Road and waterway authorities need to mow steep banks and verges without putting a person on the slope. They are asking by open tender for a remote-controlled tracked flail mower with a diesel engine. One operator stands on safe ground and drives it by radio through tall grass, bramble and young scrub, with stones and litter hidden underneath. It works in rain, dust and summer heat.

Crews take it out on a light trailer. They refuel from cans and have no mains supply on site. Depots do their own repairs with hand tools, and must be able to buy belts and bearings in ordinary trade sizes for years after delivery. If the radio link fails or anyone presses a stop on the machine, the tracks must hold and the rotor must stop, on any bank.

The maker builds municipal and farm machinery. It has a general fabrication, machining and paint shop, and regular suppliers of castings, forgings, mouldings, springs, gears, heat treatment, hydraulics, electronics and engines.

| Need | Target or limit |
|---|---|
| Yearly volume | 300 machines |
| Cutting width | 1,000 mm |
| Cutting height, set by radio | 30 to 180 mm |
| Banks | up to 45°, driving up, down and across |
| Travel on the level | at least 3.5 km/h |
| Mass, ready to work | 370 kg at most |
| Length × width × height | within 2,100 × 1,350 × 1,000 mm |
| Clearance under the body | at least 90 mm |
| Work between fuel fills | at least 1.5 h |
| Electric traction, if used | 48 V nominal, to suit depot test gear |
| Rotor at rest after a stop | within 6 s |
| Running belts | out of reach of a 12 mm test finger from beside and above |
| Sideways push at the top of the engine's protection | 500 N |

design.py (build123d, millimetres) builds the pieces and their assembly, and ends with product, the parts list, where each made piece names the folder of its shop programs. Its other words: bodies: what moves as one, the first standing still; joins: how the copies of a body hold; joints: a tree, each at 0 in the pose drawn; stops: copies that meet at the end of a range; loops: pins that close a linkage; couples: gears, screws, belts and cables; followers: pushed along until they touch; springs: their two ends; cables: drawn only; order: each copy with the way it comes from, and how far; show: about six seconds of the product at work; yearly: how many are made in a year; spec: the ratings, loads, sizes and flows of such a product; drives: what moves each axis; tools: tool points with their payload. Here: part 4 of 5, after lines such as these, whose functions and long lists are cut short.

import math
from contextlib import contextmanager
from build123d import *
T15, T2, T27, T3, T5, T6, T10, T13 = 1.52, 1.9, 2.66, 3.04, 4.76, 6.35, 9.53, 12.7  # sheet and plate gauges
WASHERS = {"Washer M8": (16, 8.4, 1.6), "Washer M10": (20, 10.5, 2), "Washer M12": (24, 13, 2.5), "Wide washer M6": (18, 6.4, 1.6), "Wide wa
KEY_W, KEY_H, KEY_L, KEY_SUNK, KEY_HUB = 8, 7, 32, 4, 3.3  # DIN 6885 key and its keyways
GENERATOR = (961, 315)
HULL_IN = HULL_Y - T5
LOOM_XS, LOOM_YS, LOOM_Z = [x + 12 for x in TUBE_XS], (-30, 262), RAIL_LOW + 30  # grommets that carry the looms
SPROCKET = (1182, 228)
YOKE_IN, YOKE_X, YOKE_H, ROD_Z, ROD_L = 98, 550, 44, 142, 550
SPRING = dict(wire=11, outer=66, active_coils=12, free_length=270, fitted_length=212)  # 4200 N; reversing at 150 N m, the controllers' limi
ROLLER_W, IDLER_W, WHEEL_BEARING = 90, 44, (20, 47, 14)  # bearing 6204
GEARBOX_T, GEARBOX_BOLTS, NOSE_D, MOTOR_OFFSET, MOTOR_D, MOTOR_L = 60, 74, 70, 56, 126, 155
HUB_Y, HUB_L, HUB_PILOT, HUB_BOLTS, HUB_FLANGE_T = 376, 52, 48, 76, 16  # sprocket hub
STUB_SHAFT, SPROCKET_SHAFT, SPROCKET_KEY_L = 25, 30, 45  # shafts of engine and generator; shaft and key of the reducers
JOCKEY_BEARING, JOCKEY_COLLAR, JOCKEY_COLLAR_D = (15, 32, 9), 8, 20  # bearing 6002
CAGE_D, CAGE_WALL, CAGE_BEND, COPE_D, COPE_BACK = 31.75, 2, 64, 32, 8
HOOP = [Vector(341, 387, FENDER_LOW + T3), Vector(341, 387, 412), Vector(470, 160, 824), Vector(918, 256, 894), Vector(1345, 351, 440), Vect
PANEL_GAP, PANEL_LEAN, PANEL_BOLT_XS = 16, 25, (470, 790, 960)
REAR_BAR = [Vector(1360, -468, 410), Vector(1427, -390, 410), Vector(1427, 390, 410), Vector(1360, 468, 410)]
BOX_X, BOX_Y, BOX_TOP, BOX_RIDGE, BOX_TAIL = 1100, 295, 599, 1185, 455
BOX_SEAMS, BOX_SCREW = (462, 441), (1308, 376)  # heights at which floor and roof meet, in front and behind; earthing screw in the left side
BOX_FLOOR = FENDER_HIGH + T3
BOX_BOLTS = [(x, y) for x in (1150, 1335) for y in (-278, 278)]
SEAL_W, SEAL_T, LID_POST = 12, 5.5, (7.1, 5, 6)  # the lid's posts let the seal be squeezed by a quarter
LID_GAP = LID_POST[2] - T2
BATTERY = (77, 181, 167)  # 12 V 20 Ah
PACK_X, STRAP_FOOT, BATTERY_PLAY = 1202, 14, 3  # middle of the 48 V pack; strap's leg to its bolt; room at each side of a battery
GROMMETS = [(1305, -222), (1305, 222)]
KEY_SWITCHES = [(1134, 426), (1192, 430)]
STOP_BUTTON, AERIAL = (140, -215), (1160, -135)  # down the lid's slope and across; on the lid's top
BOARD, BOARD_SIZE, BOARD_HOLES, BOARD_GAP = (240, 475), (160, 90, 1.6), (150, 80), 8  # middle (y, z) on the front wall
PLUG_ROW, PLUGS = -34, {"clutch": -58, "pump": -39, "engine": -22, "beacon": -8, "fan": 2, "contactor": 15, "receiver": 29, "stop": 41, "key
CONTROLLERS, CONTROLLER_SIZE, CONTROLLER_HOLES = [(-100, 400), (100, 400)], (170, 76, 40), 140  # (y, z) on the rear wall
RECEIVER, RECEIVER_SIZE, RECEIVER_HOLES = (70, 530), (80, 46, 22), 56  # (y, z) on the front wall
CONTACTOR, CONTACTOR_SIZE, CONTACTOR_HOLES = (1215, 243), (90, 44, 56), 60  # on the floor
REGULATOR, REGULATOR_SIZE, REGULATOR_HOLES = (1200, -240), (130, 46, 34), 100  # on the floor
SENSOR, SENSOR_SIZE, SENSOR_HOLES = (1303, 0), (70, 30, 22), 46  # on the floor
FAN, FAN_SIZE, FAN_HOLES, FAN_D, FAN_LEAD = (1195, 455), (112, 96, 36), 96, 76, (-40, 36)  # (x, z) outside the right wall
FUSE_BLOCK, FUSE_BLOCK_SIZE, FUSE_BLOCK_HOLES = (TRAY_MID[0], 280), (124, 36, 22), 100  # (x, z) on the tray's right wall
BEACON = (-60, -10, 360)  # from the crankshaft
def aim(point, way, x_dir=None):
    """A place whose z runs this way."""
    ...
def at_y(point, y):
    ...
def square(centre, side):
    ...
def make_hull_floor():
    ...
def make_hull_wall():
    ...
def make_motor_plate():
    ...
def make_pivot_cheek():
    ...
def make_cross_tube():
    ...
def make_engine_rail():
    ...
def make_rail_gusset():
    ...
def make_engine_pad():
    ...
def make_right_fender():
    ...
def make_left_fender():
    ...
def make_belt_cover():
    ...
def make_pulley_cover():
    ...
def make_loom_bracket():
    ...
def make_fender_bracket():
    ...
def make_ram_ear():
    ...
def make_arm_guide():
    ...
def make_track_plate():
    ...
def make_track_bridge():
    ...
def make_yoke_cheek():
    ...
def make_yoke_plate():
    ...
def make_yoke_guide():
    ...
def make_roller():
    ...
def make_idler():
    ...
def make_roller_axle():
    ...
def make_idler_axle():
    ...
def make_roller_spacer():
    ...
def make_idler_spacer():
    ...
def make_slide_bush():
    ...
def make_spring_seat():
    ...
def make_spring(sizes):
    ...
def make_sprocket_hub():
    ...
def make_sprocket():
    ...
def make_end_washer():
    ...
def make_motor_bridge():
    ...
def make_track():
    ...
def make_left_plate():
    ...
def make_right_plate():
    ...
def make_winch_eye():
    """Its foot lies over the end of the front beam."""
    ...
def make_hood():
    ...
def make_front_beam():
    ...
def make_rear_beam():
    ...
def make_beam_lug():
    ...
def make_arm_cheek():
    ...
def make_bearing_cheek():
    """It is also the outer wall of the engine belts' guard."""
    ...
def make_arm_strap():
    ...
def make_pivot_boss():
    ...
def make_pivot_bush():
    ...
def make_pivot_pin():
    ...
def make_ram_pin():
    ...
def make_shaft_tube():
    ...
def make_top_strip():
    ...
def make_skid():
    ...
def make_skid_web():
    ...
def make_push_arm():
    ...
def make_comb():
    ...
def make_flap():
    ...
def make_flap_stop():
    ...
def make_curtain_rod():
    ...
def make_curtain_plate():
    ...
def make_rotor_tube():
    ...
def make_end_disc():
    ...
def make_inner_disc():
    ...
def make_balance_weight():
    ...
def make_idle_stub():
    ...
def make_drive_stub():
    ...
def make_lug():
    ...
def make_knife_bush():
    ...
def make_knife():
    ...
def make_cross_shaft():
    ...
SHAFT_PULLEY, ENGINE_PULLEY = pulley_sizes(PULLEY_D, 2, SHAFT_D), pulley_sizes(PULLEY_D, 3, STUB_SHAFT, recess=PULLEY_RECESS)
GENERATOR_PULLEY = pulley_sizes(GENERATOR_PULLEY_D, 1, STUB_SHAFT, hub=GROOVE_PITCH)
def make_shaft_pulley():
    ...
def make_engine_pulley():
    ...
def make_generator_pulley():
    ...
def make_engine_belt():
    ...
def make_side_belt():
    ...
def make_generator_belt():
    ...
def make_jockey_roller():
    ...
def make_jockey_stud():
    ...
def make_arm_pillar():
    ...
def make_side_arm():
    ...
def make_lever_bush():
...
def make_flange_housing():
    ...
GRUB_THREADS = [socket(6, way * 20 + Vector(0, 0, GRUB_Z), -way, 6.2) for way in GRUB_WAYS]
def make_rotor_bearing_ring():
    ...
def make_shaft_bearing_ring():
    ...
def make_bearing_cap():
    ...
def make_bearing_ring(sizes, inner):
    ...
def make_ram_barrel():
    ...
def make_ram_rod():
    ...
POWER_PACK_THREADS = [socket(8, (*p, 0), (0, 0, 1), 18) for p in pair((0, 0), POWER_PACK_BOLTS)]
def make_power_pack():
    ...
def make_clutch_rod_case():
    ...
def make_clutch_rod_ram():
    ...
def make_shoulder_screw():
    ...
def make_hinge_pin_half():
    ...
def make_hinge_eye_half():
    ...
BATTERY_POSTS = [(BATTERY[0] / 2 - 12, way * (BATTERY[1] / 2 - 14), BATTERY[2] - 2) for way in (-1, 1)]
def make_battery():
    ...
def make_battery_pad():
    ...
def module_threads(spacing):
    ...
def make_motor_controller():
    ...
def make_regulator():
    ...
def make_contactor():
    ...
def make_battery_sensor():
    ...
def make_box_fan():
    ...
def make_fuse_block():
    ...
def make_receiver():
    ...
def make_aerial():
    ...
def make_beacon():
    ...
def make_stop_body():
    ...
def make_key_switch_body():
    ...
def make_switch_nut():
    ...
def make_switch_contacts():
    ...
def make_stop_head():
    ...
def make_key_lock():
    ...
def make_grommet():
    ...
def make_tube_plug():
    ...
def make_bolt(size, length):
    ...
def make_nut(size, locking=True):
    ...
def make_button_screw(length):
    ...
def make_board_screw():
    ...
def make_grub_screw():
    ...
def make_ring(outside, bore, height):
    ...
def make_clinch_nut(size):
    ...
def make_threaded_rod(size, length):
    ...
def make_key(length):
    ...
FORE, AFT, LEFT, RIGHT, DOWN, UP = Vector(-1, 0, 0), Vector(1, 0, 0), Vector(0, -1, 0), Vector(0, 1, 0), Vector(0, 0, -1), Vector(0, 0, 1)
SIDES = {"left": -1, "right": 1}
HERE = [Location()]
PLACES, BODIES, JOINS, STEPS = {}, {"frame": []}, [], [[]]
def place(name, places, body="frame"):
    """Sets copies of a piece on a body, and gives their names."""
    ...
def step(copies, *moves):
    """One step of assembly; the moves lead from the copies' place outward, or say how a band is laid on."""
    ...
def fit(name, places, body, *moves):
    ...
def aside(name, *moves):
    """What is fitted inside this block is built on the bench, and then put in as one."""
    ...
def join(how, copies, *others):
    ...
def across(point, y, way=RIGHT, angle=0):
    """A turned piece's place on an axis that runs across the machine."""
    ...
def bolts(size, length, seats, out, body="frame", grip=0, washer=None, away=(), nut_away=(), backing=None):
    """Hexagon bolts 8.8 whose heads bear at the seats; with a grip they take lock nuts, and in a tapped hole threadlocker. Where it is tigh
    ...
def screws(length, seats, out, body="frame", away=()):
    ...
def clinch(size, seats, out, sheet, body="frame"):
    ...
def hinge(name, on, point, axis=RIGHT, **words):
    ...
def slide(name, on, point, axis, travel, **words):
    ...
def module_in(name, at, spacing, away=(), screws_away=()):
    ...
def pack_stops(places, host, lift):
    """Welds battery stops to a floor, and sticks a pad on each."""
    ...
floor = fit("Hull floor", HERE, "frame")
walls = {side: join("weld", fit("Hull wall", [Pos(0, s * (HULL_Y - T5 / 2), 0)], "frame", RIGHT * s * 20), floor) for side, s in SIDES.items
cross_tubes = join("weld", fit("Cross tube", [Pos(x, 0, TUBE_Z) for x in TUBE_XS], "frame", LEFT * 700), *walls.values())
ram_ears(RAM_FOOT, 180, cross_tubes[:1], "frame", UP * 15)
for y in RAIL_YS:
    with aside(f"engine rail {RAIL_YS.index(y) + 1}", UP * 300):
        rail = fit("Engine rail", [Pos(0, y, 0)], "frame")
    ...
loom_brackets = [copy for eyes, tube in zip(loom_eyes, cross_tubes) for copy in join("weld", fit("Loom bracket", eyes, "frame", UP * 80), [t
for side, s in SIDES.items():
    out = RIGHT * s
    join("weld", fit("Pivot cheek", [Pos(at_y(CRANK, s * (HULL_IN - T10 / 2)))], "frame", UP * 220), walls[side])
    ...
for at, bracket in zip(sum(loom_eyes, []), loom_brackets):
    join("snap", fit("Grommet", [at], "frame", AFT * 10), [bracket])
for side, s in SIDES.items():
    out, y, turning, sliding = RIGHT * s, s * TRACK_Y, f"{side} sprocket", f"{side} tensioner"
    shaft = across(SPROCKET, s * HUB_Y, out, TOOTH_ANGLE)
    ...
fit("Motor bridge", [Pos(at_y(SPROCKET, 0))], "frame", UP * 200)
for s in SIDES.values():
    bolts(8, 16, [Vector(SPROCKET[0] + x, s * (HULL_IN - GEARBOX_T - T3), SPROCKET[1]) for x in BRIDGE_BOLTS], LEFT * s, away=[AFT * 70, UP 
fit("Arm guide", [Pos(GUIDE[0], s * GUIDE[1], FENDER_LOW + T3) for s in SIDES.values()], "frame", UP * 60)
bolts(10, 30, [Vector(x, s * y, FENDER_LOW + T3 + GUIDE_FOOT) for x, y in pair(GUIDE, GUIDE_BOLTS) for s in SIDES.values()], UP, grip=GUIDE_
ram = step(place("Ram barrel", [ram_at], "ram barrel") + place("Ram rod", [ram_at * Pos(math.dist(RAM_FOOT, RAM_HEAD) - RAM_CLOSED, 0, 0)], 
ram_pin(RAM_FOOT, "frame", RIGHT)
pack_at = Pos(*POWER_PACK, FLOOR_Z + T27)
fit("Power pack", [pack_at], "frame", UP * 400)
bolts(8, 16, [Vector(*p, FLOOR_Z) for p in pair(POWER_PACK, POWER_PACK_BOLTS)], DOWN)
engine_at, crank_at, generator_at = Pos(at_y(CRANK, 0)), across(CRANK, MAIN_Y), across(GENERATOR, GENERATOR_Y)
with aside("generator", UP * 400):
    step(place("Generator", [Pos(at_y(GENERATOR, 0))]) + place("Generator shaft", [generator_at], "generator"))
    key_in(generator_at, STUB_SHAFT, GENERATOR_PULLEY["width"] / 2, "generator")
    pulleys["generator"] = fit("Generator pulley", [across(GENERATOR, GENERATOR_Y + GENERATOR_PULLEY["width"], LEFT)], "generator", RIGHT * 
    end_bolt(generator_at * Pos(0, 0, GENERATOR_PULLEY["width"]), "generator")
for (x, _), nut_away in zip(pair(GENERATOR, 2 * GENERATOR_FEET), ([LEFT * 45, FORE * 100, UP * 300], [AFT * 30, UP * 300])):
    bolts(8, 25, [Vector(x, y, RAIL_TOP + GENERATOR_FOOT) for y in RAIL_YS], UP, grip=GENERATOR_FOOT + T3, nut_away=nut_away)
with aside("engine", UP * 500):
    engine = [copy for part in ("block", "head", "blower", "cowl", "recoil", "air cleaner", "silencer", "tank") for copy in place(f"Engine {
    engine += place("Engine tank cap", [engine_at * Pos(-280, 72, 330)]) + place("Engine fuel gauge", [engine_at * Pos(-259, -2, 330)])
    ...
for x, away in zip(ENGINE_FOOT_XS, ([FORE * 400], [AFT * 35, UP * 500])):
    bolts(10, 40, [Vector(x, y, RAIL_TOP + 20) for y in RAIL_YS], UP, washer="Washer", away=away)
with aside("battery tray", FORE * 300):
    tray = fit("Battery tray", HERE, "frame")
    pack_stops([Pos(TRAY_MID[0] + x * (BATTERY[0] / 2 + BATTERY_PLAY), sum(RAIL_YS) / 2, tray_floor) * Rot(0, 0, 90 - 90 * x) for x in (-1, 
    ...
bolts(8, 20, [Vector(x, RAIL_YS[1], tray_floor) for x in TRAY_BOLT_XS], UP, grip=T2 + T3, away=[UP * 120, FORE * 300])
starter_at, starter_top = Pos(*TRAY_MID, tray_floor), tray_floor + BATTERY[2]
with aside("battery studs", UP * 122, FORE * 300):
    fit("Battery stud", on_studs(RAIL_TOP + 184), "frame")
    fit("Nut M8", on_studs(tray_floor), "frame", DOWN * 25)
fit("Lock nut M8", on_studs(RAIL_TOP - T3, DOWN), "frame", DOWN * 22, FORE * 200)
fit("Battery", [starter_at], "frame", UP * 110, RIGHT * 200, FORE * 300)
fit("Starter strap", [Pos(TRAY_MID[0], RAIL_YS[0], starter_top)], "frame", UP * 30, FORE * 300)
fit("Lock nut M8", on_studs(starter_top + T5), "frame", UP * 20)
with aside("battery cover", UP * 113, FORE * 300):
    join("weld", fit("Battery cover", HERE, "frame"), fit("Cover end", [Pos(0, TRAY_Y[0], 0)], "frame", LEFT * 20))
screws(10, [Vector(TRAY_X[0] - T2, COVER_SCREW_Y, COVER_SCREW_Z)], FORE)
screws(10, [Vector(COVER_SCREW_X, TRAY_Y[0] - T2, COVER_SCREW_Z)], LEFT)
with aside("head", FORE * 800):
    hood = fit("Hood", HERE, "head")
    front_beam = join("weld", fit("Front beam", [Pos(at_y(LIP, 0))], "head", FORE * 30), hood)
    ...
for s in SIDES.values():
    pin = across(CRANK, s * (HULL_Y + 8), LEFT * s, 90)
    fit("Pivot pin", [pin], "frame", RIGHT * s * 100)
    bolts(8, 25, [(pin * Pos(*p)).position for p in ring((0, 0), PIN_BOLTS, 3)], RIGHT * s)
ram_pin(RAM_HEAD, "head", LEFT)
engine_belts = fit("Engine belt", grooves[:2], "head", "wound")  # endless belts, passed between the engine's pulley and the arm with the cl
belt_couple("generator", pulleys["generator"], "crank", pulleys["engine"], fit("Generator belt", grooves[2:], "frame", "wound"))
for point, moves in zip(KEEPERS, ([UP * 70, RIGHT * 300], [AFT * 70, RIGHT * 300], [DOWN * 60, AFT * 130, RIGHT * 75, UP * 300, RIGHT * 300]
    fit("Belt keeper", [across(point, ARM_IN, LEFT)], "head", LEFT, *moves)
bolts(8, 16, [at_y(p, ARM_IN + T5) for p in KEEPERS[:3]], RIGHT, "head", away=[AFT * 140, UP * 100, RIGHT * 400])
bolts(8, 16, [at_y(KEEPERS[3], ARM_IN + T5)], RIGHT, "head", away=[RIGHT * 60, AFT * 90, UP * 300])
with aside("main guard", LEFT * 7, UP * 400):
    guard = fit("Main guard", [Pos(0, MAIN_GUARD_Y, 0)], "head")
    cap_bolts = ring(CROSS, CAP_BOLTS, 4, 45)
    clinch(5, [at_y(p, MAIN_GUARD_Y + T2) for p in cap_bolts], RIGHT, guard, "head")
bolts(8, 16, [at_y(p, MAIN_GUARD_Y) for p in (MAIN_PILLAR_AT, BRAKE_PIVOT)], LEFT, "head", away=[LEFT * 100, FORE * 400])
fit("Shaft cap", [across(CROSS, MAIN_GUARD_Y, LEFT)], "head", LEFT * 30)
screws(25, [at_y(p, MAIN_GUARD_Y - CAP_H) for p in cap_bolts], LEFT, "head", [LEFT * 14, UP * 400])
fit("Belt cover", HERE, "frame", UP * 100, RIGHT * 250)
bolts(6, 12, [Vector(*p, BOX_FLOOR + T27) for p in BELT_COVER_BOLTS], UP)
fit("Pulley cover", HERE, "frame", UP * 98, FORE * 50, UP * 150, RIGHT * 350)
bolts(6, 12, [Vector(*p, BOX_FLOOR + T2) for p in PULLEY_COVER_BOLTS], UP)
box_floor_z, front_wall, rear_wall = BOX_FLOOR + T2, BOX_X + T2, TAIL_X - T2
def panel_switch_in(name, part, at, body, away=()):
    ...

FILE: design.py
with aside("rear box", UP * 300):
    box = fit("Box floor", HERE, "frame")
    pack_stops([Pos(PACK_X + x * (BATTERY[0] + BATTERY_PLAY), y * BATTERY[1] / 2, box_floor_z) * Rot(0, 0, 90 - 90 * x) for x in (-1, 1) for y in (-1, 1)], box, 260)
    clinch(6, [Vector(PACK_X, s * PACK_STRAP_Y, BOX_FLOOR) for s in SIDES.values()], DOWN, box)
    join("press", fit("Standoff", [aim((BOX_X, *p), AFT) for p in BOARD_POSTS if p[1] < BOX_SEAMS[0]], "frame", FORE * 10), box)
    with aside("roof", UP * 40):
        roof = fit("Box roof", HERE, "frame")
        join("press", fit("Standoff", [aim((BOX_X, *p), AFT) for p in BOARD_POSTS if p[1] > BOX_SEAMS[0]], "frame", FORE * 10), roof)
        for plane, point in LID_SCREWS:
            join("press", fit("Lid post", [plane.location * Pos(*point, -T2)], "frame", -plane.z_dir * 10), roof)
    join("weld", roof, box)
    box_sides = {side: join("weld", fit(f"Box {side} side", [Pos(0, s * (BOX_Y - T2 / 2), 0)], "frame", RIGHT * s * 20), box, roof) for side, s in SIDES.items()}
    clinch(5, [at_y(BOX_SCREW, -BOX_IN)], RIGHT, box_sides["left"])
    screws(10, [at_y(BOX_SCREW, -BOX_Y)], LEFT)
    join("snap", fit("Grommet", [Pos(*p, BOX_FLOOR) for p in GROMMETS], "frame", UP * 10), box)
    board_at = aim((BOX_X + BOARD_GAP, *BOARD), AFT, UP)
    fit("Relay board", [board_at], "frame", AFT * 30, LEFT * 60, UP * 250)
    fit("Screw M3x6", [aim((BOX_X + BOARD_GAP + BOARD_SIZE[2], *p), AFT) for p in BOARD_POSTS], "frame", AFT * 40, LEFT * 60, UP * 250)
    fan = module_in("Box fan", across(FAN, BOX_Y), FAN_HOLES, screws_away=[LEFT * 60, UP * 250])
    controllers = [module_in("Motor controller", aim((rear_wall, *p), FORE, RIGHT), CONTROLLER_HOLES) for p in CONTROLLERS]
    receiver = module_in("Receiver", aim((front_wall, *RECEIVER), AFT, RIGHT), RECEIVER_HOLES)
    contactor = module_in("Contactor", Pos(*CONTACTOR, box_floor_z), CONTACTOR_HOLES, [LEFT * 100, UP * 250])
    regulator = module_in("Regulator", Pos(*REGULATOR, box_floor_z), REGULATOR_HOLES, [RIGHT * 100, UP * 250])
    sensor = module_in("Battery sensor", Pos(*SENSOR, box_floor_z) * Rot(0, 0, 90), SENSOR_HOLES)

for x, y in BOX_BOLTS:
    bolts(6, 12, [Vector(x, y, box_floor_z)], UP, away=[UP * 50, Vector((PACK_X - x) / 5, -y / 4, 0), UP * 250])
key_switches = [panel_switch_in("Key switch", "lock", across(p, -BOX_Y, LEFT), f"key {k}", [RIGHT * 100 + AFT * 20, UP * 250]) for k, p in enumerate(KEY_SWITCHES, 1)]
for k, at in enumerate(key_switches, 1):
    hinge(f"key {k}", "frame", at.position, LEFT, range=[-90, 0], holds_by=[f"Key switch lock-{k}", f"Key switch body-{k}"])
cells = [Pos(PACK_X + x * BATTERY[0] / 2, y * BATTERY[1] / 2, box_floor_z) * Rot(0, 0, 90 - 90 * x) for x in (-1, 1) for y in (-1, 1)]
for at in cells:
    fit("Battery", [at], "frame", UP * 260)
with aside("pack strap", UP * 260):
    strap = fit("Pack strap", [Pos(PACK_X, 0, box_floor_z) * Rot(0, 0, 90)], "frame")
    join("glue", fit("Battery pad", [aim((PACK_X, s * (BATTERY[1] + BATTERY_PLAY), box_floor_z + BATTERY[2] / 2), LEFT * s, UP) for s in SIDES.values()], "frame", DOWN * 120), strap)
bolts(6, 12, [Vector(PACK_X, s * PACK_STRAP_Y, box_floor_z + T2) for s in SIDES.values()], UP)
join("glue", fit("Lid seal", HERE, "frame", UP * 200), roof)

# ---------------------------------------------------------------- cage
with aside("cage", UP * 700):
    hoops = {"right": fit("Right hoop", HERE, "frame")}
    bars = step([copy for name, end in zip(("Front bar", "Top bar"), CAGE_BARS) for copy in place(name, [Pos(end.X, 0, end.Z)])], LEFT * 40)
    hoops["left"] = fit("Left hoop", HERE, "frame", LEFT * 40)
    join("weld", bars, *hoops.values())
    stays = []
    for side, s in SIDES.items():
        corner = lambda plane: Plane(flip(plane.origin, s), flip(plane.x_dir, s), flip(plane.z_dir, s) * s)
        rail = fit(f"{side.title()} rail", HERE, "frame", Vector(-3, 23 * s, -55))
        strut = join("weld", fit(f"{side.title()} strut", HERE, "frame", FORE * 60), rail)
        join("weld", rail + strut, hoops[side])
        rear, front = corner(REAR_CORNER), corner(FRONT_CORNER)
        join("weld", fit("Rear gusset", [rear.location], "frame", (rear.x_dir + rear.y_dir).normalized() * 40), hoops[side])
        join("weld", fit("Front gusset", [front.location], "frame", (front.x_dir + front.y_dir).normalized() * 40), hoops[side], bars[:1])
        join("weld", fit("Foot plug", [Pos(flip(p, s)) for p in (HOOP[0], HOOP[-1])], "frame", DOWN * 35), hoops[side])
        stays += join("weld", fit("Rear stay", [Pos(0, s * HOOP[-1].Y, 0)], "frame", AFT * 20), hoops[side])
    rear_bar = join("weld", fit("Rear bar", HERE, "frame", AFT * 40), stays)
    for end, before in (REAR_BAR[:2], REAR_BAR[:1:-1]):
        join("press", fit("Tube plug", [aim(end, end - before)], "frame", (end - before).normalized() * 20), rear_bar)
    fit("Visor", HERE, "frame", FORE * 250)
    for side, s in SIDES.items():
        wing, out = flip(WING_OUT, s), flip(RAIL_OUT, s)
        bolts(6, 45, [flip(p, s) + wing * (CAGE_D / 2 + T2) for p in VISOR_BOLTS], wing, grip=CAGE_D + T2)
        fit("Panel spacer", [aim(flip(p, s) + out * CAGE_D / 2, out) for p in PANEL_BOLTS], "frame", out * 20)
        fit(f"{side.title()} panel", HERE, "frame", out * 100)
        bolts(6, 60, [flip(p, s) + out * (CAGE_D / 2 + PANEL_GAP + T2) for p in PANEL_BOLTS], out, grip=CAGE_D + PANEL_GAP + T2)
bolts(10, 30, [flip(p, s) - UP * T3 for p in (HOOP[0], HOOP[-1]) for s in SIDES.values()], DOWN)

# ---------------------------------------------------------------- the lid goes on last, and comes off by its own six screws
with aside("lid", UP * 60, AFT * 350):
    fit("Box lid", HERE, "frame")
    stop_at = panel_switch_in("Stop button", "head", LID_SLOPE.location * Pos(*STOP_BUTTON), "stop button")
    aerial_at = LID_TOP.location * Pos(*AERIAL)
    fit("Aerial", [aerial_at], "frame", UP * 15)
    fit("Lock nut M6", [aim(aerial_at.position - UP * T2, DOWN)], "frame", DOWN * 15)
slide("stop button", "frame", stop_at.position, -LID_SLOPE.z_dir, (0, 5), holds_by=["Stop button head-1", "Stop button body-1"])
for plane, point in LID_SCREWS:
    screws(10, [plane.from_local_coords((*point, LID_GAP + T2))], plane.z_dir)


# ================================================================ assembly
if __name__ == "__main__":
    assembly = Compound(children=[
        PLACES["Hull floor"][0] * make_hull_floor(),  # Hull floor-1
        *[at * piece for piece in [make_hull_wall()] for at in PLACES["Hull wall"]],  # Hull wall
        *[at * piece for piece in [make_cross_tube()] for at in PLACES["Cross tube"]],  # Cross tube
        *[at * piece for piece in [make_ram_ear()] for at in PLACES["Ram ear"]],  # Ram ear
        *[at * piece for piece in [make_engine_rail()] for at in PLACES["Engine rail"]],  # Engine rail
        *[at * piece for piece in [make_engine_pad()] for at in PLACES["Engine pad"]],  # Engine pad
        *[at * piece for piece in [make_rail_gusset()] for at in PLACES["Rail gusset"]],  # Rail gusset
        *[at * piece for piece in [make_loom_bracket()] for at in PLACES["Loom bracket"]],  # Loom bracket
        *[at * piece for piece in [make_pivot_cheek()] for at in PLACES["Pivot cheek"]],  # Pivot cheek
        *[at * piece for piece in [make_motor_plate()] for at in PLACES["Motor plate"]],  # Motor plate
        *[at * piece for piece in [make_track_bridge()] for at in PLACES["Track bridge"]],  # Track bridge
        *[at * piece for piece in [make_track_plate()] for at in PLACES["Track plate"]],  # Track plate
        *[at * piece for piece in [make_yoke_guide()] for at in PLACES["Yoke guide"]],  # Yoke guide
        *[at * piece for piece in [make_fender_bracket()] for at in PLACES["Fender bracket"]],  # Fender bracket
        PLACES["Left fender"][0] * make_left_fender(),  # Left fender-1
        *[at * piece for piece in [make_clinch_nut(6)] for at in PLACES["Clinch nut M6"]],  # Clinch nut M6
        PLACES["Right fender"][0] * make_right_fender(),  # Right fender-1
        *[at * piece for piece in [make_grommet()] for at in PLACES["Grommet"]],  # Grommet
        *[at * piece for piece in [make_gear_motor_case()] for at in PLACES["Gear motor"]],  # Gear motor
        *[at * piece for piece in [make_gear_motor_shaft()] for at in PLACES["Gear motor shaft"]],  # Gear motor shaft
        *[at * piece for piece in [make_key(KEY_L)] for at in PLACES["Key"]],  # Key
        *[at * piece for piece in [make_key(SPROCKET_KEY_L)] for at in PLACES["Sprocket key"]],  # Sprocket key
        *[at * piece for piece in [make_sprocket_hub()] for at in PLACES["Sprocket hub"]],  # Sprocket hub
        *[at * piece for piece in [make_sprocket()] for at in PLACES["Sprocket"]],  # Sprocket
        *[at * piece for piece in [make_bolt(8, 30)] for at in PLACES["Bolt M8x30"]],  # Bolt M8x30
        *[at * piece for piece in [make_end_washer()] for at in PLACES["End washer"]],  # End washer
        *[at * piece for piece in [make_bolt(10, 25)] for at in PLACES["Bolt M10x25"]],  # Bolt M10x25
        *[at * piece for piece in [make_idler()] for at in PLACES["Idler"]],  # Idler
        *[at * piece for piece in [make_idler_axle()] for at in PLACES["Idler axle"]],  # Idler axle
        *[at * piece for piece in [make_bearing_ring(WHEEL_BEARING, False)] for at in PLACES["Wheel bearing outer ring"]],  # Wheel bearing outer ring
        *[at * piece for piece in [make_bearing_ring(WHEEL_BEARING, True)] for at in PLACES["Wheel bearing inner ring"]],  # Wheel bearing inner ring
        *[at * piece for piece in [make_idler_spacer()] for at in PLACES["Idler spacer"]],  # Idler spacer
        *[at * piece for piece in [make_yoke_plate()] for at in PLACES["Yoke plate"]],  # Yoke plate
        *[at * piece for piece in [make_yoke_cheek()] for at in PLACES["Yoke cheek"]],  # Yoke cheek
        *[at * piece for piece in [make_threaded_rod(12, ROD_L)] for at in PLACES["Tension rod"]],  # Tension rod
        *[at * piece for piece in [make_nut(12)] for at in PLACES["Lock nut M12"]],  # Lock nut M12
        *[at * piece for piece in [make_nut(12, False)] for at in PLACES["Nut M12"]],  # Nut M12
        *[at * piece for piece in [make_spring_seat()] for at in PLACES["Spring seat"]],  # Spring seat
        *[at * piece for piece in [make_spring(SPRING)] for at in PLACES["Track spring"]],  # Track spring
        *[at * piece for piece in [make_slide_bush()] for at in PLACES["Slide bush"]],  # Slide bush
        *[at * piece for piece in [make_bolt(10, 35)] for at in PLACES["Bolt M10x35"]],  # Bolt M10x35
        *[at * piece for piece in [make_roller()] for at in PLACES["Roller"]],  # Roller
        *[at * piece for piece in [make_roller_axle()] for at in PLACES["Roller axle"]],  # Roller axle
        *[at * piece for piece in [make_roller_spacer()] for at in PLACES["Roller spacer"]],  # Roller spacer
        *[at * piece for piece in [make_ring(*WASHERS["Washer M12"])] for at in PLACES["Washer M12"]],  # Washer M12
        *[at * piece for piece in [make_bolt(12, 25)] for at in PLACES["Bolt M12x25"]],  # Bolt M12x25
        *[at * piece for piece in [make_track()] for at in PLACES["Track"]],  # Track
        PLACES["Motor bridge"][0] * make_motor_bridge(),  # Motor bridge-1
        *[at * piece for piece in [make_bolt(8, 16)] for at in PLACES["Bolt M8x16"]],  # Bolt M8x16
        *[at * piece for piece in [make_arm_guide()] for at in PLACES["Arm guide"]],  # Arm guide
        *[at * piece for piece in [make_bolt(10, 30)] for at in PLACES["Bolt M10x30"]],  # Bolt M10x30
        *[at * piece for piece in [make_nut(10)] for at in PLACES["Lock nut M10"]],  # Lock nut M10
        PLACES["Ram barrel"][0] * make_ram_barrel(),  # Ram barrel-1
        PLACES["Ram rod"][0] * make_ram_rod(),  # Ram rod-1
        *[at * piece for piece in [make_ram_pin()] for at in PLACES["Ram pin"]],  # Ram pin
        *[at * piece for piece in [make_ring(*WASHERS["Wide washer M8"])] for at in PLACES["Wide washer M8"]],  # Wide washer M8
        PLACES["Power pack"][0] * make_power_pack(),  # Power pack-1
        PLACES["Generator"][0] * make_generator_case(),  # Generator-1
        PLACES["Generator shaft"][0] * make_generator_shaft(),  # Generator shaft-1
        PLACES["Generator pulley"][0] * make_generator_pulley(),  # Generator pulley-1
        *[at * piece for piece in [make_bolt(8, 25)] for at in PLACES["Bolt M8x25"]],  # Bolt M8x25
        *[at * piece for piece in [make_nut(8)] for at in PLACES["Lock nut M8"]],  # Lock nut M8
        PLACES["Engine block"][0] * make_engine_block(),  # Engine block-1
        PLACES["Engine head"][0] * make_engine_head(),  # Engine head-1
        PLACES["Engine blower"][0] * make_engine_blower(),  # Engine blower-1
        PLACES["Engine cowl"][0] * make_engine_cowl(),  # Engine cowl-1
        PLACES["Engine recoil"][0] * make_engine_recoil(),  # Engine recoil-1
        PLACES["Engine air cleaner"][0] * make_engine_air_cleaner(),  # Engine air cleaner-1
        PLACES["Engine silencer"][0] * make_engine_silencer(),  # Engine silencer-1
        PLACES["Engine tank"][0] * make_engine_tank(),  # Engine tank-1
        PLACES["Engine tank cap"][0] * make_engine_tank_cap(),  # Engine tank cap-1
        PLACES["Engine fuel gauge"][0] * make_engine_fuel_gauge(),  # Engine fuel gauge-1
        PLACES["Engine shaft"][0] * make_engine_shaft(),  # Engine shaft-1
        PLACES["Engine pulley"][0] * make_engine_pulley(),  # Engine pulley-1
        PLACES["Beacon"][0] * make_beacon(),  # Beacon-1
        PLACES["Battery tray"][0] * make_battery_tray(),  # Battery tray-1
        *[at * piece for piece in [make_pack_stop()] for at in PLACES["Pack stop"]],  # Pack stop
        *[at * piece for piece in [make_clinch_nut(5)] for at in PLACES["Clinch nut M5"]],  # Clinch nut M5
        *[at * piece for piece in [make_battery_pad()] for at in PLACES["Battery pad"]],  # Battery pad
        PLACES["Fuse block"][0] * make_fuse_block(),  # Fuse block-1
        *[at * piece for piece in [make_button_screw(10)] for at in PLACES["Screw M5x10"]],  # Screw M5x10
        *[at * piece for piece in [make_bolt(8, 20)] for at in PLACES["Bolt M8x20"]],  # Bolt M8x20
        *[at * piece for piece in [make_threaded_rod(8, 200)] for at in PLACES["Battery stud"]],  # Battery stud
        *[at * piece for piece in [make_nut(8, False)] for at in PLACES["Nut M8"]],  # Nut M8
        *[at * piece for piece in [make_battery()] for at in PLACES["Battery"]],  # Battery
        PLACES["Starter strap"][0] * make_starter_strap(),  # Starter strap-1
        PLACES["Battery cover"][0] * make_battery_cover(),  # Battery cover-1
        PLACES["Cover end"][0] * make_cover_end(),  # Cover end-1
        PLACES["Hood"][0] * make_hood(),  # Hood-1
        PLACES["Front beam"][0] * make_front_beam(),  # Front beam-1
        PLACES["Rear beam"][0] * make_rear_beam(),  # Rear beam-1
        PLACES["Left plate"][0] * make_left_plate(),  # Left plate-1
        PLACES["Right plate"][0] * make_right_plate(),  # Right plate-1
        *[at * piece for piece in [make_winch_eye()] for at in PLACES["Winch eye"]],  # Winch eye
        PLACES["Clutch anchor"][0] * make_clutch_anchor(),  # Clutch anchor-1
        PLACES["Beam lug"][0] * make_beam_lug(),  # Beam lug-1
        *[at * piece for piece in [make_arm_strap()] for at in PLACES["Arm strap"]],  # Arm strap
        *[at * piece for piece in [make_arm_cheek()] for at in PLACES["Arm cheek"]],  # Arm cheek
        *[at * piece for piece in [make_pivot_boss()] for at in PLACES["Pivot boss"]],  # Pivot boss
        PLACES["Bearing cheek"][0] * make_bearing_cheek(),  # Bearing cheek-1
        *[at * piece for piece in [make_spring_post()] for at in PLACES["Spring post"]],  # Spring post
        PLACES["Shaft tube"][0] * make_shaft_tube(),  # Shaft tube-1
        PLACES["Flap"][0] * make_flap(),  # Flap-1
        *[at * piece for piece in [make_flap_stop()] for at in PLACES["Flap stop"]],  # Flap stop
        *[at * piece for piece in [make_hinge_pin_half()] for at in PLACES["Hinge pin half"]],  # Hinge pin half
        *[at * piece for piece in [make_hinge_eye_half()] for at in PLACES["Hinge eye half"]],  # Hinge eye half
        *[at * piece for piece in [make_pivot_bush()] for at in PLACES["Pivot bush"]],  # Pivot bush
        PLACES["Curtain rod"][0] * make_curtain_rod(),  # Curtain rod-1
        *[at * piece for piece in [make_curtain_plate()] for at in PLACES["Curtain plate"]],  # Curtain plate
        *[at * piece for piece in [make_bolt(6, 16)] for at in PLACES["Bolt M6x16"]],  # Bolt M6x16
        PLACES["Top strip"][0] * make_top_strip(),  # Top strip-1
        *[at * piece for piece in [make_nut(6)] for at in PLACES["Lock nut M6"]],  # Lock nut M6
        PLACES["Comb"][0] * make_comb(),  # Comb-1
        *[at * piece for piece in [make_push_arm()] for at in PLACES["Push arm"]],  # Push arm
        PLACES["Rotor tube"][0] * make_rotor_tube(),  # Rotor tube-1
        PLACES["Idle stub"][0] * make_idle_stub(),  # Idle stub-1
        *[at * piece for piece in [make_end_disc()] for at in PLACES["End disc"]],  # End disc
        *[at * piece for piece in [make_inner_disc()] for at in PLACES["Inner disc"]],  # Inner disc
        PLACES["Drive stub"][0] * make_drive_stub(),  # Drive stub-1
        *[at * piece for piece in [make_lug()] for at in PLACES["Lug"]],  # Lug
        *[at * piece for piece in [make_balance_weight()] for at in PLACES["Balance weight"]],  # Balance weight
        *[at * piece for piece in [make_knife_bush()] for at in PLACES["Knife bush"]],  # Knife bush
        *[at * piece for piece in [make_knife()] for at in PLACES["Knife"]],  # Knife
        *[at * piece for piece in [make_bolt(10, 40)] for at in PLACES["Bolt M10x40"]],  # Bolt M10x40
        *[at * piece for piece in [make_flange_housing()] for at in PLACES["Flange bearing housing"]],  # Flange bearing housing
        *[at * piece for piece in [make_rotor_bearing_ring()] for at in PLACES["Rotor bearing ring"]],  # Rotor bearing ring
        *[at * piece for piece in [make_grub_screw()] for at in PLACES["Grub screw"]],  # Grub screw
        PLACES["Bearing cap"][0] * make_bearing_cap(),  # Bearing cap-1
        PLACES["Cross shaft"][0] * make_cross_shaft(),  # Cross shaft-1
        *[at * piece for piece in [make_shaft_bearing_ring()] for at in PLACES["Shaft bearing ring"]],  # Shaft bearing ring
        PLACES["Guard back"][0] * make_guard_back(),  # Guard back-1
        *[at * piece for piece in [make_side_pillar()] for at in PLACES["Side pillar"]],  # Side pillar
        *[at * piece for piece in [make_arm_pillar()] for at in PLACES["Arm pillar"]],  # Arm pillar
        *[at * piece for piece in [make_skid_web()] for at in PLACES["Skid web"]],  # Skid web
        *[at * piece for piece in [make_skid()] for at in PLACES["Skid"]],  # Skid
        *[at * piece for piece in [make_ring(*WASHERS["Washer M10"])] for at in PLACES["Washer M10"]],  # Washer M10
        *[at * piece for piece in [make_shaft_pulley()] for at in PLACES["Shaft pulley"]],  # Shaft pulley
        *[at * piece for piece in [make_jockey_stud()] for at in PLACES["Jockey stud"]],  # Jockey stud
        *[at * piece for piece in [make_jockey_roller()] for at in PLACES["Jockey roller"]],  # Jockey roller
        *[at * piece for piece in [make_bearing_ring(JOCKEY_BEARING, False)] for at in PLACES["Jockey bearing outer ring"]],  # Jockey bearing outer ring
        *[at * piece for piece in [make_bearing_ring(JOCKEY_BEARING, True)] for at in PLACES["Jockey bearing inner ring"]],  # Jockey bearing inner ring
        *[at * piece for piece in [make_ring(*WASHERS["Wide washer M6"])] for at in PLACES["Wide washer M6"]],  # Wide washer M6
        *[at * piece for piece in [make_bolt(6, 12)] for at in PLACES["Bolt M6x12"]],  # Bolt M6x12
        PLACES["Side arm"][0] * make_side_arm(),  # Side arm-1
        *[at * piece for piece in [make_side_belt()] for at in PLACES["Side belt"]],  # Side belt
        PLACES["Side guard"][0] * make_side_guard(),  # Side guard-1
        PLACES["Main pillar"][0] * make_main_pillar(),  # Main pillar-1
        PLACES["Brake pillar"][0] * make_brake_pillar(),  # Brake pillar-1
        PLACES["Lever bush"][0] * make_lever_bush(),  # Lever bush-1
        PLACES["Clutch lever"][0] * make_clutch_lever(),  # Clutch lever-1
        PLACES["Lever boss"][0] * make_lever_boss(),  # Lever boss-1
        PLACES["Bolt M10x55"][0] * make_bolt(10, 55),  # Bolt M10x55-1
        PLACES["Clutch rod"][0] * make_clutch_rod_case(),  # Clutch rod-1
        PLACES["Clutch ram"][0] * make_clutch_rod_ram(),  # Clutch ram-1
        *[at * piece for piece in [make_shoulder_screw()] for at in PLACES["Shoulder screw"]],  # Shoulder screw
        PLACES["Brake arm"][0] * make_brake_arm(),  # Brake arm-1
        PLACES["Brake boss"][0] * make_brake_boss(),  # Brake boss-1
        PLACES["Brake shoe"][0] * make_brake_shoe(),  # Brake shoe-1
        PLACES["Brake lining"][0] * make_brake_lining(),  # Brake lining-1
        PLACES["Brake spring"][0] * make_brake_spring(),  # Brake spring-1
        *[at * piece for piece in [make_pivot_pin()] for at in PLACES["Pivot pin"]],  # Pivot pin
        *[at * piece for piece in [make_engine_belt()] for at in PLACES["Engine belt"]],  # Engine belt
        PLACES["Generator belt"][0] * make_generator_belt(),  # Generator belt-1
        *[at * piece for piece in [make_belt_keeper()] for at in PLACES["Belt keeper"]],  # Belt keeper
        PLACES["Main guard"][0] * make_main_guard(),  # Main guard-1
        PLACES["Shaft cap"][0] * make_shaft_cap(),  # Shaft cap-1
        *[at * piece for piece in [make_button_screw(25)] for at in PLACES["Screw M5x25"]],  # Screw M5x25
        PLACES["Belt cover"][0] * make_belt_cover(),  # Belt cover-1
        PLACES["Pulley cover"][0] * make_pulley_cover(),  # Pulley cover-1
        PLACES["Box floor"][0] * make_box_floor(),  # Box floor-1
        PLACES["Box roof"][0] * make_box_roof(),  # Box roof-1
        *[at * piece for piece in [make_ring(*LID_POST)] for at in PLACES["Lid post"]],  # Lid post
        PLACES["Box left side"][0] * make_box_left_side(),  # Box left side-1
        PLACES["Box right side"][0] * make_box_right_side(),  # Box right side-1
        *[at * piece for piece in [make_ring(4.2, 3, BOARD_GAP)] for at in PLACES["Standoff"]],  # Standoff
        PLACES["Relay board"][0] * make_relay_board(),  # Relay board-1
        *[at * piece for piece in [make_board_screw()] for at in PLACES["Screw M3x6"]],  # Screw M3x6
        *[at * piece for piece in [make_motor_controller()] for at in PLACES["Motor controller"]],  # Motor controller
        PLACES["Receiver"][0] * make_receiver(),  # Receiver-1
        PLACES["Contactor"][0] * make_contactor(),  # Contactor-1
        PLACES["Regulator"][0] * make_regulator(),  # Regulator-1
        PLACES["Battery sensor"][0] * make_battery_sensor(),  # Battery sensor-1
        PLACES["Box fan"][0] * make_box_fan(),  # Box fan-1
        *[at * piece for piece in [make_key_switch_body()] for at in PLACES["Key switch body"]],  # Key switch body
        *[at * piece for piece in [make_key_lock()] for at in PLACES["Key switch lock"]],  # Key switch lock
        *[at * piece for piece in [make_switch_nut()] for at in PLACES["Key switch nut"]],  # Key switch nut
        *[at * piece for piece in [make_switch_contacts()] for at in PLACES["Key switch contacts"]],  # Key switch contacts
        PLACES["Pack strap"][0] * make_pack_strap(),  # Pack strap-1
        PLACES["Lid seal"][0] * make_lid_seal(),  # Lid seal-1
        PLACES["Box lid"][0] * make_box_lid(),  # Box lid-1
        PLACES["Stop button body"][0] * make_stop_body(),  # Stop button body-1
        PLACES["Stop button head"][0] * make_stop_head(),  # Stop button head-1
        PLACES["Stop button nut"][0] * make_switch_nut(),  # Stop button nut-1
        PLACES["Stop button contacts"][0] * make_switch_contacts(),  # Stop button contacts-1
        PLACES["Aerial"][0] * make_aerial(),  # Aerial-1
        PLACES["Right hoop"][0] * make_right_hoop(),  # Right hoop-1
        PLACES["Front bar"][0] * make_front_bar(),  # Front bar-1
        PLACES["Top bar"][0] * make_top_bar(),  # Top bar-1
        PLACES["Left hoop"][0] * make_left_hoop(),  # Left hoop-1
        PLACES["Left rail"][0] * make_left_rail(),  # Left rail-1
        PLACES["Left strut"][0] * make_left_strut(),  # Left strut-1
        *[at * piece for piece in [make_rear_gusset()] for at in PLACES["Rear gusset"]],  # Rear gusset
        *[at * piece for piece in [make_front_gusset()] for at in PLACES["Front gusset"]],  # Front gusset
        *[at * piece for piece in [make_foot_plug()] for at in PLACES["Foot plug"]],  # Foot plug
        *[at * piece for piece in [make_rear_stay()] for at in PLACES["Rear stay"]],  # Rear stay
        PLACES["Right rail"][0] * make_right_rail(),  # Right rail-1
        PLACES["Right strut"][0] * make_right_strut(),  # Right strut-1
        PLACES["Rear bar"][0] * make_rear_bar(),  # Rear bar-1
        *[at * piece for piece in [make_tube_plug()] for at in PLACES["Tube plug"]],  # Tube plug
        PLACES["Visor"][0] * make_visor(),  # Visor-1
        *[at * piece for piece in [make_bolt(6, 45)] for at in PLACES["Bolt M6x45"]],  # Bolt M6x45
        *[at * piece for piece in [make_panel_spacer()] for at in PLACES["Panel spacer"]],  # Panel spacer
        PLACES["Left panel"][0] * make_left_panel(),  # Left panel-1
        *[at * piece for piece in [make_bolt(6, 60)] for at in PLACES["Bolt M6x60"]],  # Bolt M6x60
        PLACES["Right panel"][0] * make_right_panel(),  # Right panel-1
    ])


# ================================================================ product
TAN, BLACK, SLATE, GREY, RED = "#d6b172 paint", "#1b1c1e paint", "#2f353a paint", "#6d7378 paint", "#a3122b paint"
MILD, STRUCTURAL, C45, FREE_CUTTING = "mild steel S235", "structural steel S355", "steel C45", "free-cutting steel 11SMnPb30"


def made(material, finish, *names):
    return {name: {"folder": name.lower().replace(" ", "_"), "material": material, "finish": finish} for name in names}


def bought(title, parts, **words):
    """A unit that is sold as such; each of its parts has (material, finish, grams) and perhaps tapped holes."""
    return {name: {"bought": title, **dict(zip(("material", "finish", "grams", "threads"), part)), **words} for name, part in parts.items()}


def male(d, pitch, length, start=0):
    return [{"male": True, "d": d, "pitch": pitch, "from": [0, 0, -start], "to": [0, 0, -length]}]


ALLOY, PLASTIC = "aluminium A380", "PA6-GF30"
SWITCH_THREAD, SWITCH_NUT_THREAD = male(22, 1.5, 16), [{"male": False, "d": 22, "pitch": 1.5, "from": [0, 0, 6], "to": [0, 0, 0]}]
PIECES = {
    **made(MILD, TAN, "Hull floor", "Hull wall", "Motor plate", "Pivot cheek", "Cross tube", "Engine rail", "Engine pad", "Rail gusset", "Left fender", "Right fender", "Fender bracket", "Loom bracket", "Ram ear", "Track plate", "Yoke guide", "Hood", "Left plate", "Right plate", "Front beam",
           "Rear beam", "Beam lug", "Winch eye", "Spring post", "Arm cheek", "Bearing cheek", "Arm strap", "Pivot boss", "Shaft tube", "Clutch anchor", "Visor", "Left panel", "Right panel", "Box floor", "Box roof", "Box left side", "Box right side", "Box lid", "Pack stop", "Battery tray"),
    **made(MILD, BLACK, "Top strip", "Skid", "Skid web", "Side guard", "Guard back", "Main guard", "Belt cover", "Pulley cover", "Battery cover", "Cover end", "Yoke cheek", "Motor bridge", "Clutch lever", "Lever boss", "Side arm",
           "Brake arm", "Brake boss", "Brake shoe", "Pack strap", "Starter strap"),
    **made(MILD, SLATE, "Flap", "Flap stop", "Left hoop", "Right hoop", "Front bar", "Top bar", "Left rail", "Right rail", "Left strut", "Right strut", "Rear gusset", "Front gusset", "Foot plug", "Rear bar", "Rear stay"),
    **made(STRUCTURAL, GREY, "Comb"),
    **made(STRUCTURAL, TAN, "Track bridge"),
    **made(MILD, "zinc steel", "Curtain plate", "Curtain rod", "End washer"),
    **made(STRUCTURAL, BLACK, "Rotor tube", "End disc", "Inner disc", "Idle stub", "Drive stub", "Lug", "Balance weight", "Push arm", "Yoke plate"),
    **made(C45, "blackened steel", "Roller", "Idler", "Sprocket hub", "Cross shaft", "Knife bush"),
    **made(C45, "zinc steel", "Roller axle", "Idler axle", "Pivot pin", "Ram pin", "Slide bush", "Jockey stud"),
    **made(FREE_CUTTING, "zinc steel", "Roller spacer", "Idler spacer", "Spring seat", "Side pillar", "Arm pillar", "Main pillar", "Brake pillar", "Belt keeper", "Panel spacer"),
    **made("cast iron", "blackened steel", "Shaft pulley", "Engine pulley", "Generator pulley"),
    **made("aluminium 6061-T6", "#3a3b3d paint", "Shaft cap"),
    **made("aluminium 6061-T6", "#4a4c48 anodised", "Jockey roller"),
    **made("wear steel 450 HB", BLACK, "Sprocket"),
    **made("alloy steel 42CrMo4", "blackened steel", "Knife"),
    **made("phosphor bronze", "bronze", "Pivot bush", "Lever bush"),
    **made("acetal (POM)", "black plastic", "Arm guide"),
    **made("spring steel", "blackened steel", "Track spring", "Brake spring"),
    **made("FR4", "green plastic", "Relay board"),
    **bought("air-cooled diesel engine 192F, 499 cm3, 8.5 kW at 3300 rpm, electric start with relay, 12 V charging coil, fuel shut-off valve", {
        "Engine block": (ALLOY, BLACK, 32200), "Engine shaft": (C45, "steel", 780, end_thread(ENGINE_PULLEY["seat"])), "Engine head": (ALLOY, "aluminium", 4500, ENGINE_HEAD_THREADS), "Engine blower": (MILD, BLACK, 2200), "Engine cowl": (MILD, RED, 500),
        "Engine recoil": (MILD, RED, 1300), "Engine air cleaner": (MILD, BLACK, 1700), "Engine silencer": (MILD, BLACK, 3200), "Engine tank": (MILD, TAN, 2600), "Engine tank cap": ("PA6", "black plastic", 70),
        "Engine fuel gauge": ("PA6", "black plastic", 30)}),

    **bought("brushless gear motor 48 V 1500 W at 3000 rpm, 4000 rpm top, helical reducer 32:1, Hall sensors, spring brake 6 N m", {
        "Gear motor": (ALLOY, BLACK, 11000, GEARBOX_THREADS), "Gear motor shaft": (C45, "steel", 930, end_thread(HUB_L))}),
    **bought("permanent-magnet generator 56 V 1500 W, foot mounted", {"Generator": (ALLOY, "aluminium", 8000), "Generator shaft": (C45, "steel", 500, end_thread(GENERATOR_PULLEY["width"]))}),
    **bought("rubber track 150 x 60 x 35, steel cord and cores", {"Track": ("rubber", "black rubber", 10500)}, flexible=True),
    **bought("wrapped aramid V-belt B52 for clutches and back idlers, 17 x 11, inside length 1321, matched", {"Engine belt": ("rubber", "black rubber", 240)}, flexible=True),
    **bought("wrapped aramid V-belt B42 for back idlers, 17 x 11, inside length 1067, matched", {"Side belt": ("rubber", "black rubber", 195)}, flexible=True),
    **bought("cogged V-belt BX35, 17 x 11, inside length 889", {"Generator belt": ("rubber", "black rubber", 170)}, flexible=True),
    **bought("flanged bearing unit UCF206, bolts 83 apart, insert for shaft 30 or 1 1/8 inch", {"Flange bearing housing": ("cast iron", BLACK, 960), "Rotor bearing ring": ("bearing steel 100Cr6", "steel", 140, GRUB_THREADS),
                                                                                               "Shaft bearing ring": ("bearing steel 100Cr6", "steel", 160, GRUB_THREADS)}),
    **bought("sealed deep groove ball bearing 6204-2RS, 20 x 47 x 14", {"Wheel bearing inner ring": ("bearing steel 100Cr6", "steel", 32), "Wheel bearing outer ring": ("bearing steel 100Cr6", "steel", 78)}),
    **bought("sealed deep groove ball bearing 6002-2RS, 15 x 32 x 9", {"Jockey bearing inner ring": ("bearing steel 100Cr6", "steel", 9), "Jockey bearing outer ring": ("bearing steel 100Cr6", "steel", 22)}),
    **bought("closed end cap for a 206 bearing housing", {"Bearing cap": ("steel DC01", BLACK, 70)}),
    **bought("hydraulic cylinder 32/20 x 80, eye ends for 16 mm pins, 180 bar", {"Ram barrel": (MILD, BLACK, 1313), "Ram rod": (C45, "chrome", 838)}),
    **bought("hydraulic power pack 12 V 350 W, 0.8 l/min, with check valve, lowering valve with a 0.8 l/min flow regulator, and relief valve set to 70 bar, 1.5 l tank", {"Power pack": (MILD, TAN, 5900, POWER_PACK_THREADS)}),
    **bought("electric push rod (linear actuator) 12 V 48 W, 750 N, 50 mm travel at 16 mm/s, 10 mm eyes, self-locking, with end switches and a home contact", {"Clutch rod": ("aluminium 6063-T6", "aluminium", 673), "Clutch ram": ("stainless steel 304", "steel", 217)}),
    **bought("moulded brake lining 40 x 44, 5 thick, ground to the rim, friction 0.4", {"Brake lining": ("bakelite", "#4b4038 plastic", 22)}),
    **bought("weld-on barrel hinge, dia. 16, 80 long", {"Hinge pin half": (MILD, TAN, 74), "Hinge eye half": (MILD, SLATE, 45)}),
    **bought("sealed lead-acid battery 12 V 20 Ah, 181 x 77 x 167", {"Battery": ("ABS", "black plastic", 5700)}),
    **bought("brushless motor controller 48 V, 40 A, 60 A peak, with brake output", {"Motor controller": ("aluminium 6063-T6", "aluminium", 800, module_threads(CONTROLLER_HOLES))}),
    **bought("three-phase rectifier and charge regulator 56 V 30 A, with battery current limit and temperature compensation", {"Regulator": (ALLOY, "aluminium", 400, module_threads(REGULATOR_HOLES))}),
    **bought("battery sensor: shunt 100 A 50 mV with thermistor", {"Battery sensor": (PLASTIC, "black plastic", 90, module_threads(SENSOR_HOLES))}),
    **bought("filter fan 80 mm, 12 V 4 W, 50 m3/h, IP54, with louvres and gasket", {"Box fan": ("ABS", "black plastic", 230, module_threads(FAN_HOLES))}),
    **bought("self-adhesive EPDM sponge seal, 12 x 5.5, joined to a frame", {"Lid seal": ("foam", "black rubber", 16)}, flexible=True),
    **bought("self-adhesive EPDM sponge pad, 40 x 18 x 4", {"Battery pad": ("foam", "black rubber", 0.4)}, flexible=True),
    **bought("main contactor 48 V 125 A, 12 V coil, on a base with 100 A and 40 A fuses", {"Contactor": (PLASTIC, "black plastic", 400, module_threads(CONTACTOR_HOLES))}),
    **bought("covered fuse block 32 V with earth stud, MIDI fuses 50 A and 15 A", {"Fuse block": (PLASTIC, "black plastic", 110, module_threads(FUSE_BLOCK_HOLES))}),
    **bought("radio receiver 2.4 GHz, 8 channels, 5 V, fail-safe", {"Receiver": ("ABS", "black plastic", 60, module_threads(RECEIVER_HOLES))}),
    **bought("stub aerial 2.4 GHz, M6 stud", {"Aerial": ("ABS", "black plastic", 8, male(6, 1, 12))}),
    **bought("amber LED beacon 12 V 6 W, M8 stud", {"Beacon": ("PC", "#e8801c plastic", 160, male(8, 1.25, 12))}),
    **bought("latching emergency stop switch for a 22 mm hole, red mushroom head, two NC contacts, 10 A", {"Stop button body": (PLASTIC, "yellow plastic", 14, SWITCH_THREAD), "Stop button head": (PLASTIC, "red plastic", 16),
                                                                             "Stop button nut": (PLASTIC, "black plastic", 2, SWITCH_NUT_THREAD), "Stop button contacts": (PLASTIC, "black plastic", 25)}),
    **bought("key switch for a 22 mm hole, off and on, 20 A", {"Key switch body": (PLASTIC, "black plastic", 14, SWITCH_THREAD), "Key switch lock": ("zinc", "chrome", 14),
                                                                      "Key switch nut": (PLASTIC, "black plastic", 2, SWITCH_NUT_THREAD), "Key switch contacts": (PLASTIC, "black plastic", 25)}),
    **bought("push-in rubber grommet, 32 mm bore, for a 40 mm hole in 2 mm sheet", {"Grommet": ("rubber", "black rubber", 7)}, flexible=True),
    **bought("ribbed tube end plug for tube dia. 32 x 2", {"Tube plug": ("LDPE", "black plastic", 6)}),
    **bought("shoulder screw 10 x 20, M8, ISO 7379, 12.9", {"Shoulder screw": ("alloy steel 42CrMo4", "blackened steel", 27, male(8, 1.25, 13))}),
    **bought("parallel key DIN6885 A 8 x 7 x 32, steel C45", {"Key": (C45, "steel", 13)}),
    **bought("parallel key DIN6885 A 8 x 7 x 45, steel C45", {"Sprocket key": (C45, "steel", 19)}),
    **bought("large washer ISO7093 M6, 18 x 1.6, zinc steel", {"Wide washer M6": (MILD, "zinc steel", 2.8)}),
    **bought("large washer ISO7093 M8, 24 x 2, zinc steel", {"Wide washer M8": (MILD, "zinc steel", 6.2)}),
}
STANDARDS = {"Bolt": "ISO4017", "Lock nut": "ISO7040", "Nut": "ISO4032", "Washer": "ISO7089", "Clinch nut": "CLINCH"}
PIECES |= {name: {"bought": f"{STANDARDS[kind]} {size}"} for name in PLACES for kind, _, size in [name.rpartition(" ")] if kind in STANDARDS}
PIECES |= {name: {"bought": title} for name, title in {
    "Screw M5x10": "ISO7380 M5x10", "Screw M5x25": "ISO7380 M5x25", "Screw M3x6": "ISO7045 M3x6", "Grub screw": "ISO4026 M6x6", "Standoff": "STANDOFF M3x8", "Lid post": "STANDOFF M5x6",
    "Tension rod": f"ROD M12x{ROD_L}", "Battery stud": "ROD M8x200"}.items()}


def cable(d, finish, *corners, end_on="frame", moving=1):
    """A cable along corners, each rounded to 3 diameters or more; its last corners may ride on another body."""
    points, through = [Vector(*p) for p in corners], []
    for k, (a, b) in enumerate(zip(points, points[1:])):
        way, last = (b - a).normalized(), k == len(points) - 2
        cut = min(4 * d, (b - a).length * (0.95 if k == 0 or last else 0.48))
        for n, p in ((k, a + way * cut * (k > 0)), (k + 1, b - way * cut * (not last))):
            through.append([end_on if n >= len(points) - moving else "frame", [round(v, 1) for v in p], list(way)])
    return {"d": d, "finish": finish, "through": through}


def plug(name, reach=0):
    return (board_at * Pos(PLUGS[name], PLUG_ROW, BOARD_SIZE[2] + reach)).position


def on(at, *point):
    return (at * Pos(*point)).position


def loom(name, hole, lane):
    """From a plug of the board down through the right grommet, and forward through the loom brackets, where it is tied."""
    x, y = GROMMETS[1][0] + hole[0], GROMMETS[1][1] + hole[1]
    return [plug(name), plug(name, 150), (x, y, plug(name).Z - 30), (x, y, 305), (1270, *lane)]


def over_pack(name, x, z):
    """Across the top of the batteries to a plug of the board."""
    return [(x, -232, z), (x, plug(name).Y, z), (x, plug(name).Y, plug(name).Z), plug(name)]


PLUS, MINUS, SHEATH = "red rubber", "black rubber", "black rubber"
LANES = dict(zip(("supply", "pump", "beacon", "engine"), square((LOOM_YS[0], LOOM_Z), 10)))  # (y, z) of the looms between the engine rails
POST_X, POST_Y, POST_Z = [PACK_X + way * (BATTERY[0] - 12) for way in (-1, 1)], BATTERY[1] - 14, box_floor_z + BATTERY_POSTS[0][2]
COIL, CHARGE, SWITCHED, PACK = (on(contactor, (k - 1.5) * CONTACTOR_SIZE[0] / 4, 0, CONTACTOR_SIZE[2] + 10) for k in range(4))
FACE, CONTROLLER_END, CONTROLLER_TOP = rear_wall - CONTROLLER_SIZE[2], CONTROLLERS[1][0] + CONTROLLER_SIZE[0] / 2, CONTROLLERS[1][1] + CONTROLLER_SIZE[1] / 2
SHUNT_OUT, SHUNT_IN = (on(sensor, way * SENSOR_SIZE[0] / 4, 0, SENSOR_SIZE[2] + 10) for way in (-1, 1))
GLAND_X, GLAND_Y = SPROCKET[0] - MOTOR_OFFSET + 62, HULL_IN + 20 - GEARBOX_T - MOTOR_L
START_MINUS, START_PLUS = (on(starter_at, *p) - UP * 6 for p in BATTERY_POSTS)
SOLENOID = on(engine_at, -165, -2, 74)
KEYS = [on(at, 0, 0, -47) for at in key_switches]
# 48 V rail: four 20 Ah batteries in series. The generator gives up to 27 A at 56 V through the regulator and a 40 A fuse; the regulator
#   reads the battery sensor in the pack's minus lead, holds the batteries' own share to 5 A, and lowers the voltage by 0.1 V a degree.
#   100 A fuse and contactor, 10 mm2 leads; two controllers, 40 A and 60 A peak, each with one cable for its motor's phases, Hall sensors and brake.
# 12 V rail: starter battery, charged by the flywheel coil; 16 mm2 to the starter; from the fuse block 6 mm2 to the pump's own relay
#   (35 A, 50 A fuse), and two cores (15 A fuse) to the relay board (10 A fuse). Through key switch 2 the board feeds the fan, and drives the pump
#   relay and valve, the clutch rod (4 A, either way), the starter relay, the fuel valve, the beacon and the contactor's coil; it reads the oil
#   pressure switch and the clutch rod's current. The starter relay's lead runs through the rod's home contact, so the engine starts only declutched.
# 5 V rail: the board's regulator, 0.2 A, for its controller and the receiver. The receiver commands the two motor controllers.
# Stop: one closed contact of the button feeds the relays' coils, the other their loads, and the board watches both. Either one drops the
#   contactor, so the tracks' spring brakes close, and shuts the fuel valve. With its relays at rest the clutch rod lies straight on the battery
#   and runs home, which lets the rotor's brake on; key off and loss of signal do the same. Key switch 1 lies in the contactor's coil circuit.
CABLES = [
    *[cable(6, MINUS, (x, -8, POST_Z - 5), (x, 8, POST_Z - 5)) for x in POST_X],
    cable(6, MINUS, *[(x, -POST_Y - y, POST_Z - 5) for x, y in ((POST_X[0], 6), (POST_X[0], 36), (POST_X[1], 36), (POST_X[1], 6))]),
    cable(6, PLUS, (POST_X[1], POST_Y + 6, POST_Z - 5), (POST_X[1], 215, POST_Z - 5), PACK + UP * 55, PACK),
    cable(6, PLUS, SWITCHED, SWITCHED + UP * 45, (1296, 198, 440), (1296, 168, 400), (FACE, 168, 400)),
    cable(6, MINUS, (POST_X[0], POST_Y, POST_Z), (POST_X[0], POST_Y, 548), (1230, 193, 544), (1294, 190, 480), SHUNT_IN + UP * 80, SHUNT_IN),
    cable(6, MINUS, SHUNT_OUT, SHUNT_OUT + UP * 42, (1298, -66, 422), (FACE, -66, 422)),
    cable(3, SHEATH, on(sensor, -SENSOR_SIZE[0] / 2, -6, 12), (1309, -190, 364), (1255, -192, 368), on(regulator, 55, REGULATOR_SIZE[1] / 2, 16)),
    *[cable(6, finish, (FACE, 32, z), (1295, 32, z), (1295, -32, z), (FACE, -32, z)) for finish, z in ((PLUS, 400), (MINUS, 422))],
    *[cable(10, SHEATH, (1343, s * CONTROLLER_END, 400), (1343, s * 222, 410), (1311, s * 216, 385), (1311, s * 216, 275), (1300, s * GLAND_Y, SPROCKET[1]), (GLAND_X, s * GLAND_Y, SPROCKET[1])) for s in SIDES.values()],
    cable(9, SHEATH, (GENERATOR[0] + 25, -60, 388), (1055, -60, 388), (1075, -160, 312), (1299, -229, 312), (1299, -229, 420), (1257, -240, 425), on(regulator, 57, 0, REGULATOR_SIZE[2])),
    cable(5, PLUS, on(regulator, -57, 14, REGULATOR_SIZE[2]), (1143, -214, 440), (1165, -212, 540), (1165, 215, 540), CHARGE + UP * 70, CHARGE),
    cable(5, MINUS, on(regulator, 57, 18, REGULATOR_SIZE[2]), (1257, -222, 408), (1293, -192, 412), (1293, -150, 422), (FACE, -150, 422)),
    cable(8, PLUS, START_PLUS + RIGHT * 6, START_PLUS + RIGHT * 50, (470, 72, 450), SOLENOID + RIGHT * 55, SOLENOID),
    cable(8, MINUS, START_MINUS + AFT * 6, START_MINUS + AFT * 32, (386, 66, 385), (470, 66, 365), on(engine_at, -135, 66, -20)),
    cable(6, PLUS, START_PLUS + AFT * 6, START_PLUS + Vector(32, 0, 6), (366, 92, 400), (350, 51, 350), on(fuse_block, 22, -18, 11)),
    cable(4, MINUS, on(engine_at, -135, 80, -30), (430, 80, 345), (378, 51, 340), on(fuse_block, 50, -18, 11)),
    cable(6, PLUS, on(fuse_block, 62, 10, 11), (418, 51, 270), (418, -96, 270), (466, -96, 272), on(pack_at, 0, 35, 159)),
    cable(6, MINUS, on(engine_at, -135, -85, -35), (470, -85, 345), (474, -85, 256), on(pack_at, 0, 35, 143)),
    cable(7, SHEATH, on(fuse_block, 62, -8, 11), (440, 51, 288), (440, LANES["supply"][0], 275), (440, *LANES["supply"]), (1270, *LANES["supply"]), (1298, -215, 300), (1298, -215, 440),
          (1195, -226, 440), *over_pack("supply", 1180, 556)),
    cable(6, SHEATH, KEYS[1], KEYS[1] + RIGHT * 28, *over_pack("keys", 1192, 570)),
    cable(4, SHEATH, KEYS[0], KEYS[0] + RIGHT * 18, *over_pack("keys", 1140, 566)),
    cable(6, SHEATH, on(stop_at, 0, 0, -47), on(stop_at, 0, 0, -68), (1215, -232, 480), *over_pack("stop", 1170, 580)),
    cable(3, SHEATH, plug("fan"), plug("fan", 20), on(fan, *FAN_LEAD, -24), on(fan, *FAN_LEAD, 0)),
    cable(4, SHEATH, plug("contactor"), plug("contactor", 40), COIL + UP * 40, COIL),
    cable(4, SHEATH, plug("receiver"), plug("receiver", 24), (1135, 240, 582), (1113, 102, 582), on(receiver, 32, 23, 11)),
    cable(4, SHEATH, on(receiver, 20, 23, 11), (1113, 90, 590), (1180, 204, 586), (1338, 200, 458), (1340, 165, 458), (1340, 165, CONTROLLER_TOP)),
    cable(4, SHEATH, (1340, 35, CONTROLLER_TOP), (1340, 35, 458), (1340, -35, 458), (1340, -35, CONTROLLER_TOP)),
    cable(3, SHEATH, on(receiver, -30, 23, 11), (1113, 40, 572), (*AERIAL, 572), on(aerial_at, 0, 0, -12)),
    cable(6, SHEATH, *loom("pump", (1, 10), LANES["pump"]), (492, *LANES["pump"]), (496, -50, 290), on(pack_at, 30, 100, 195), on(pack_at, 30, 69, 195)),
    cable(7, SHEATH, *loom("engine", (-8, -4), LANES["engine"]), (468, *LANES["engine"]), (468, -26, SOLENOID.Z), SOLENOID + Vector(-20, -24, 0)),
    cable(5, SHEATH, *loom("beacon", (9, 5), LANES["beacon"]), (456, *LANES["beacon"]), (456, -14, 520), (520, 10, 540), (530, 0, 756), on(engine_at, BEACON[0] - 30, BEACON[1], BEACON[2] + 11)),
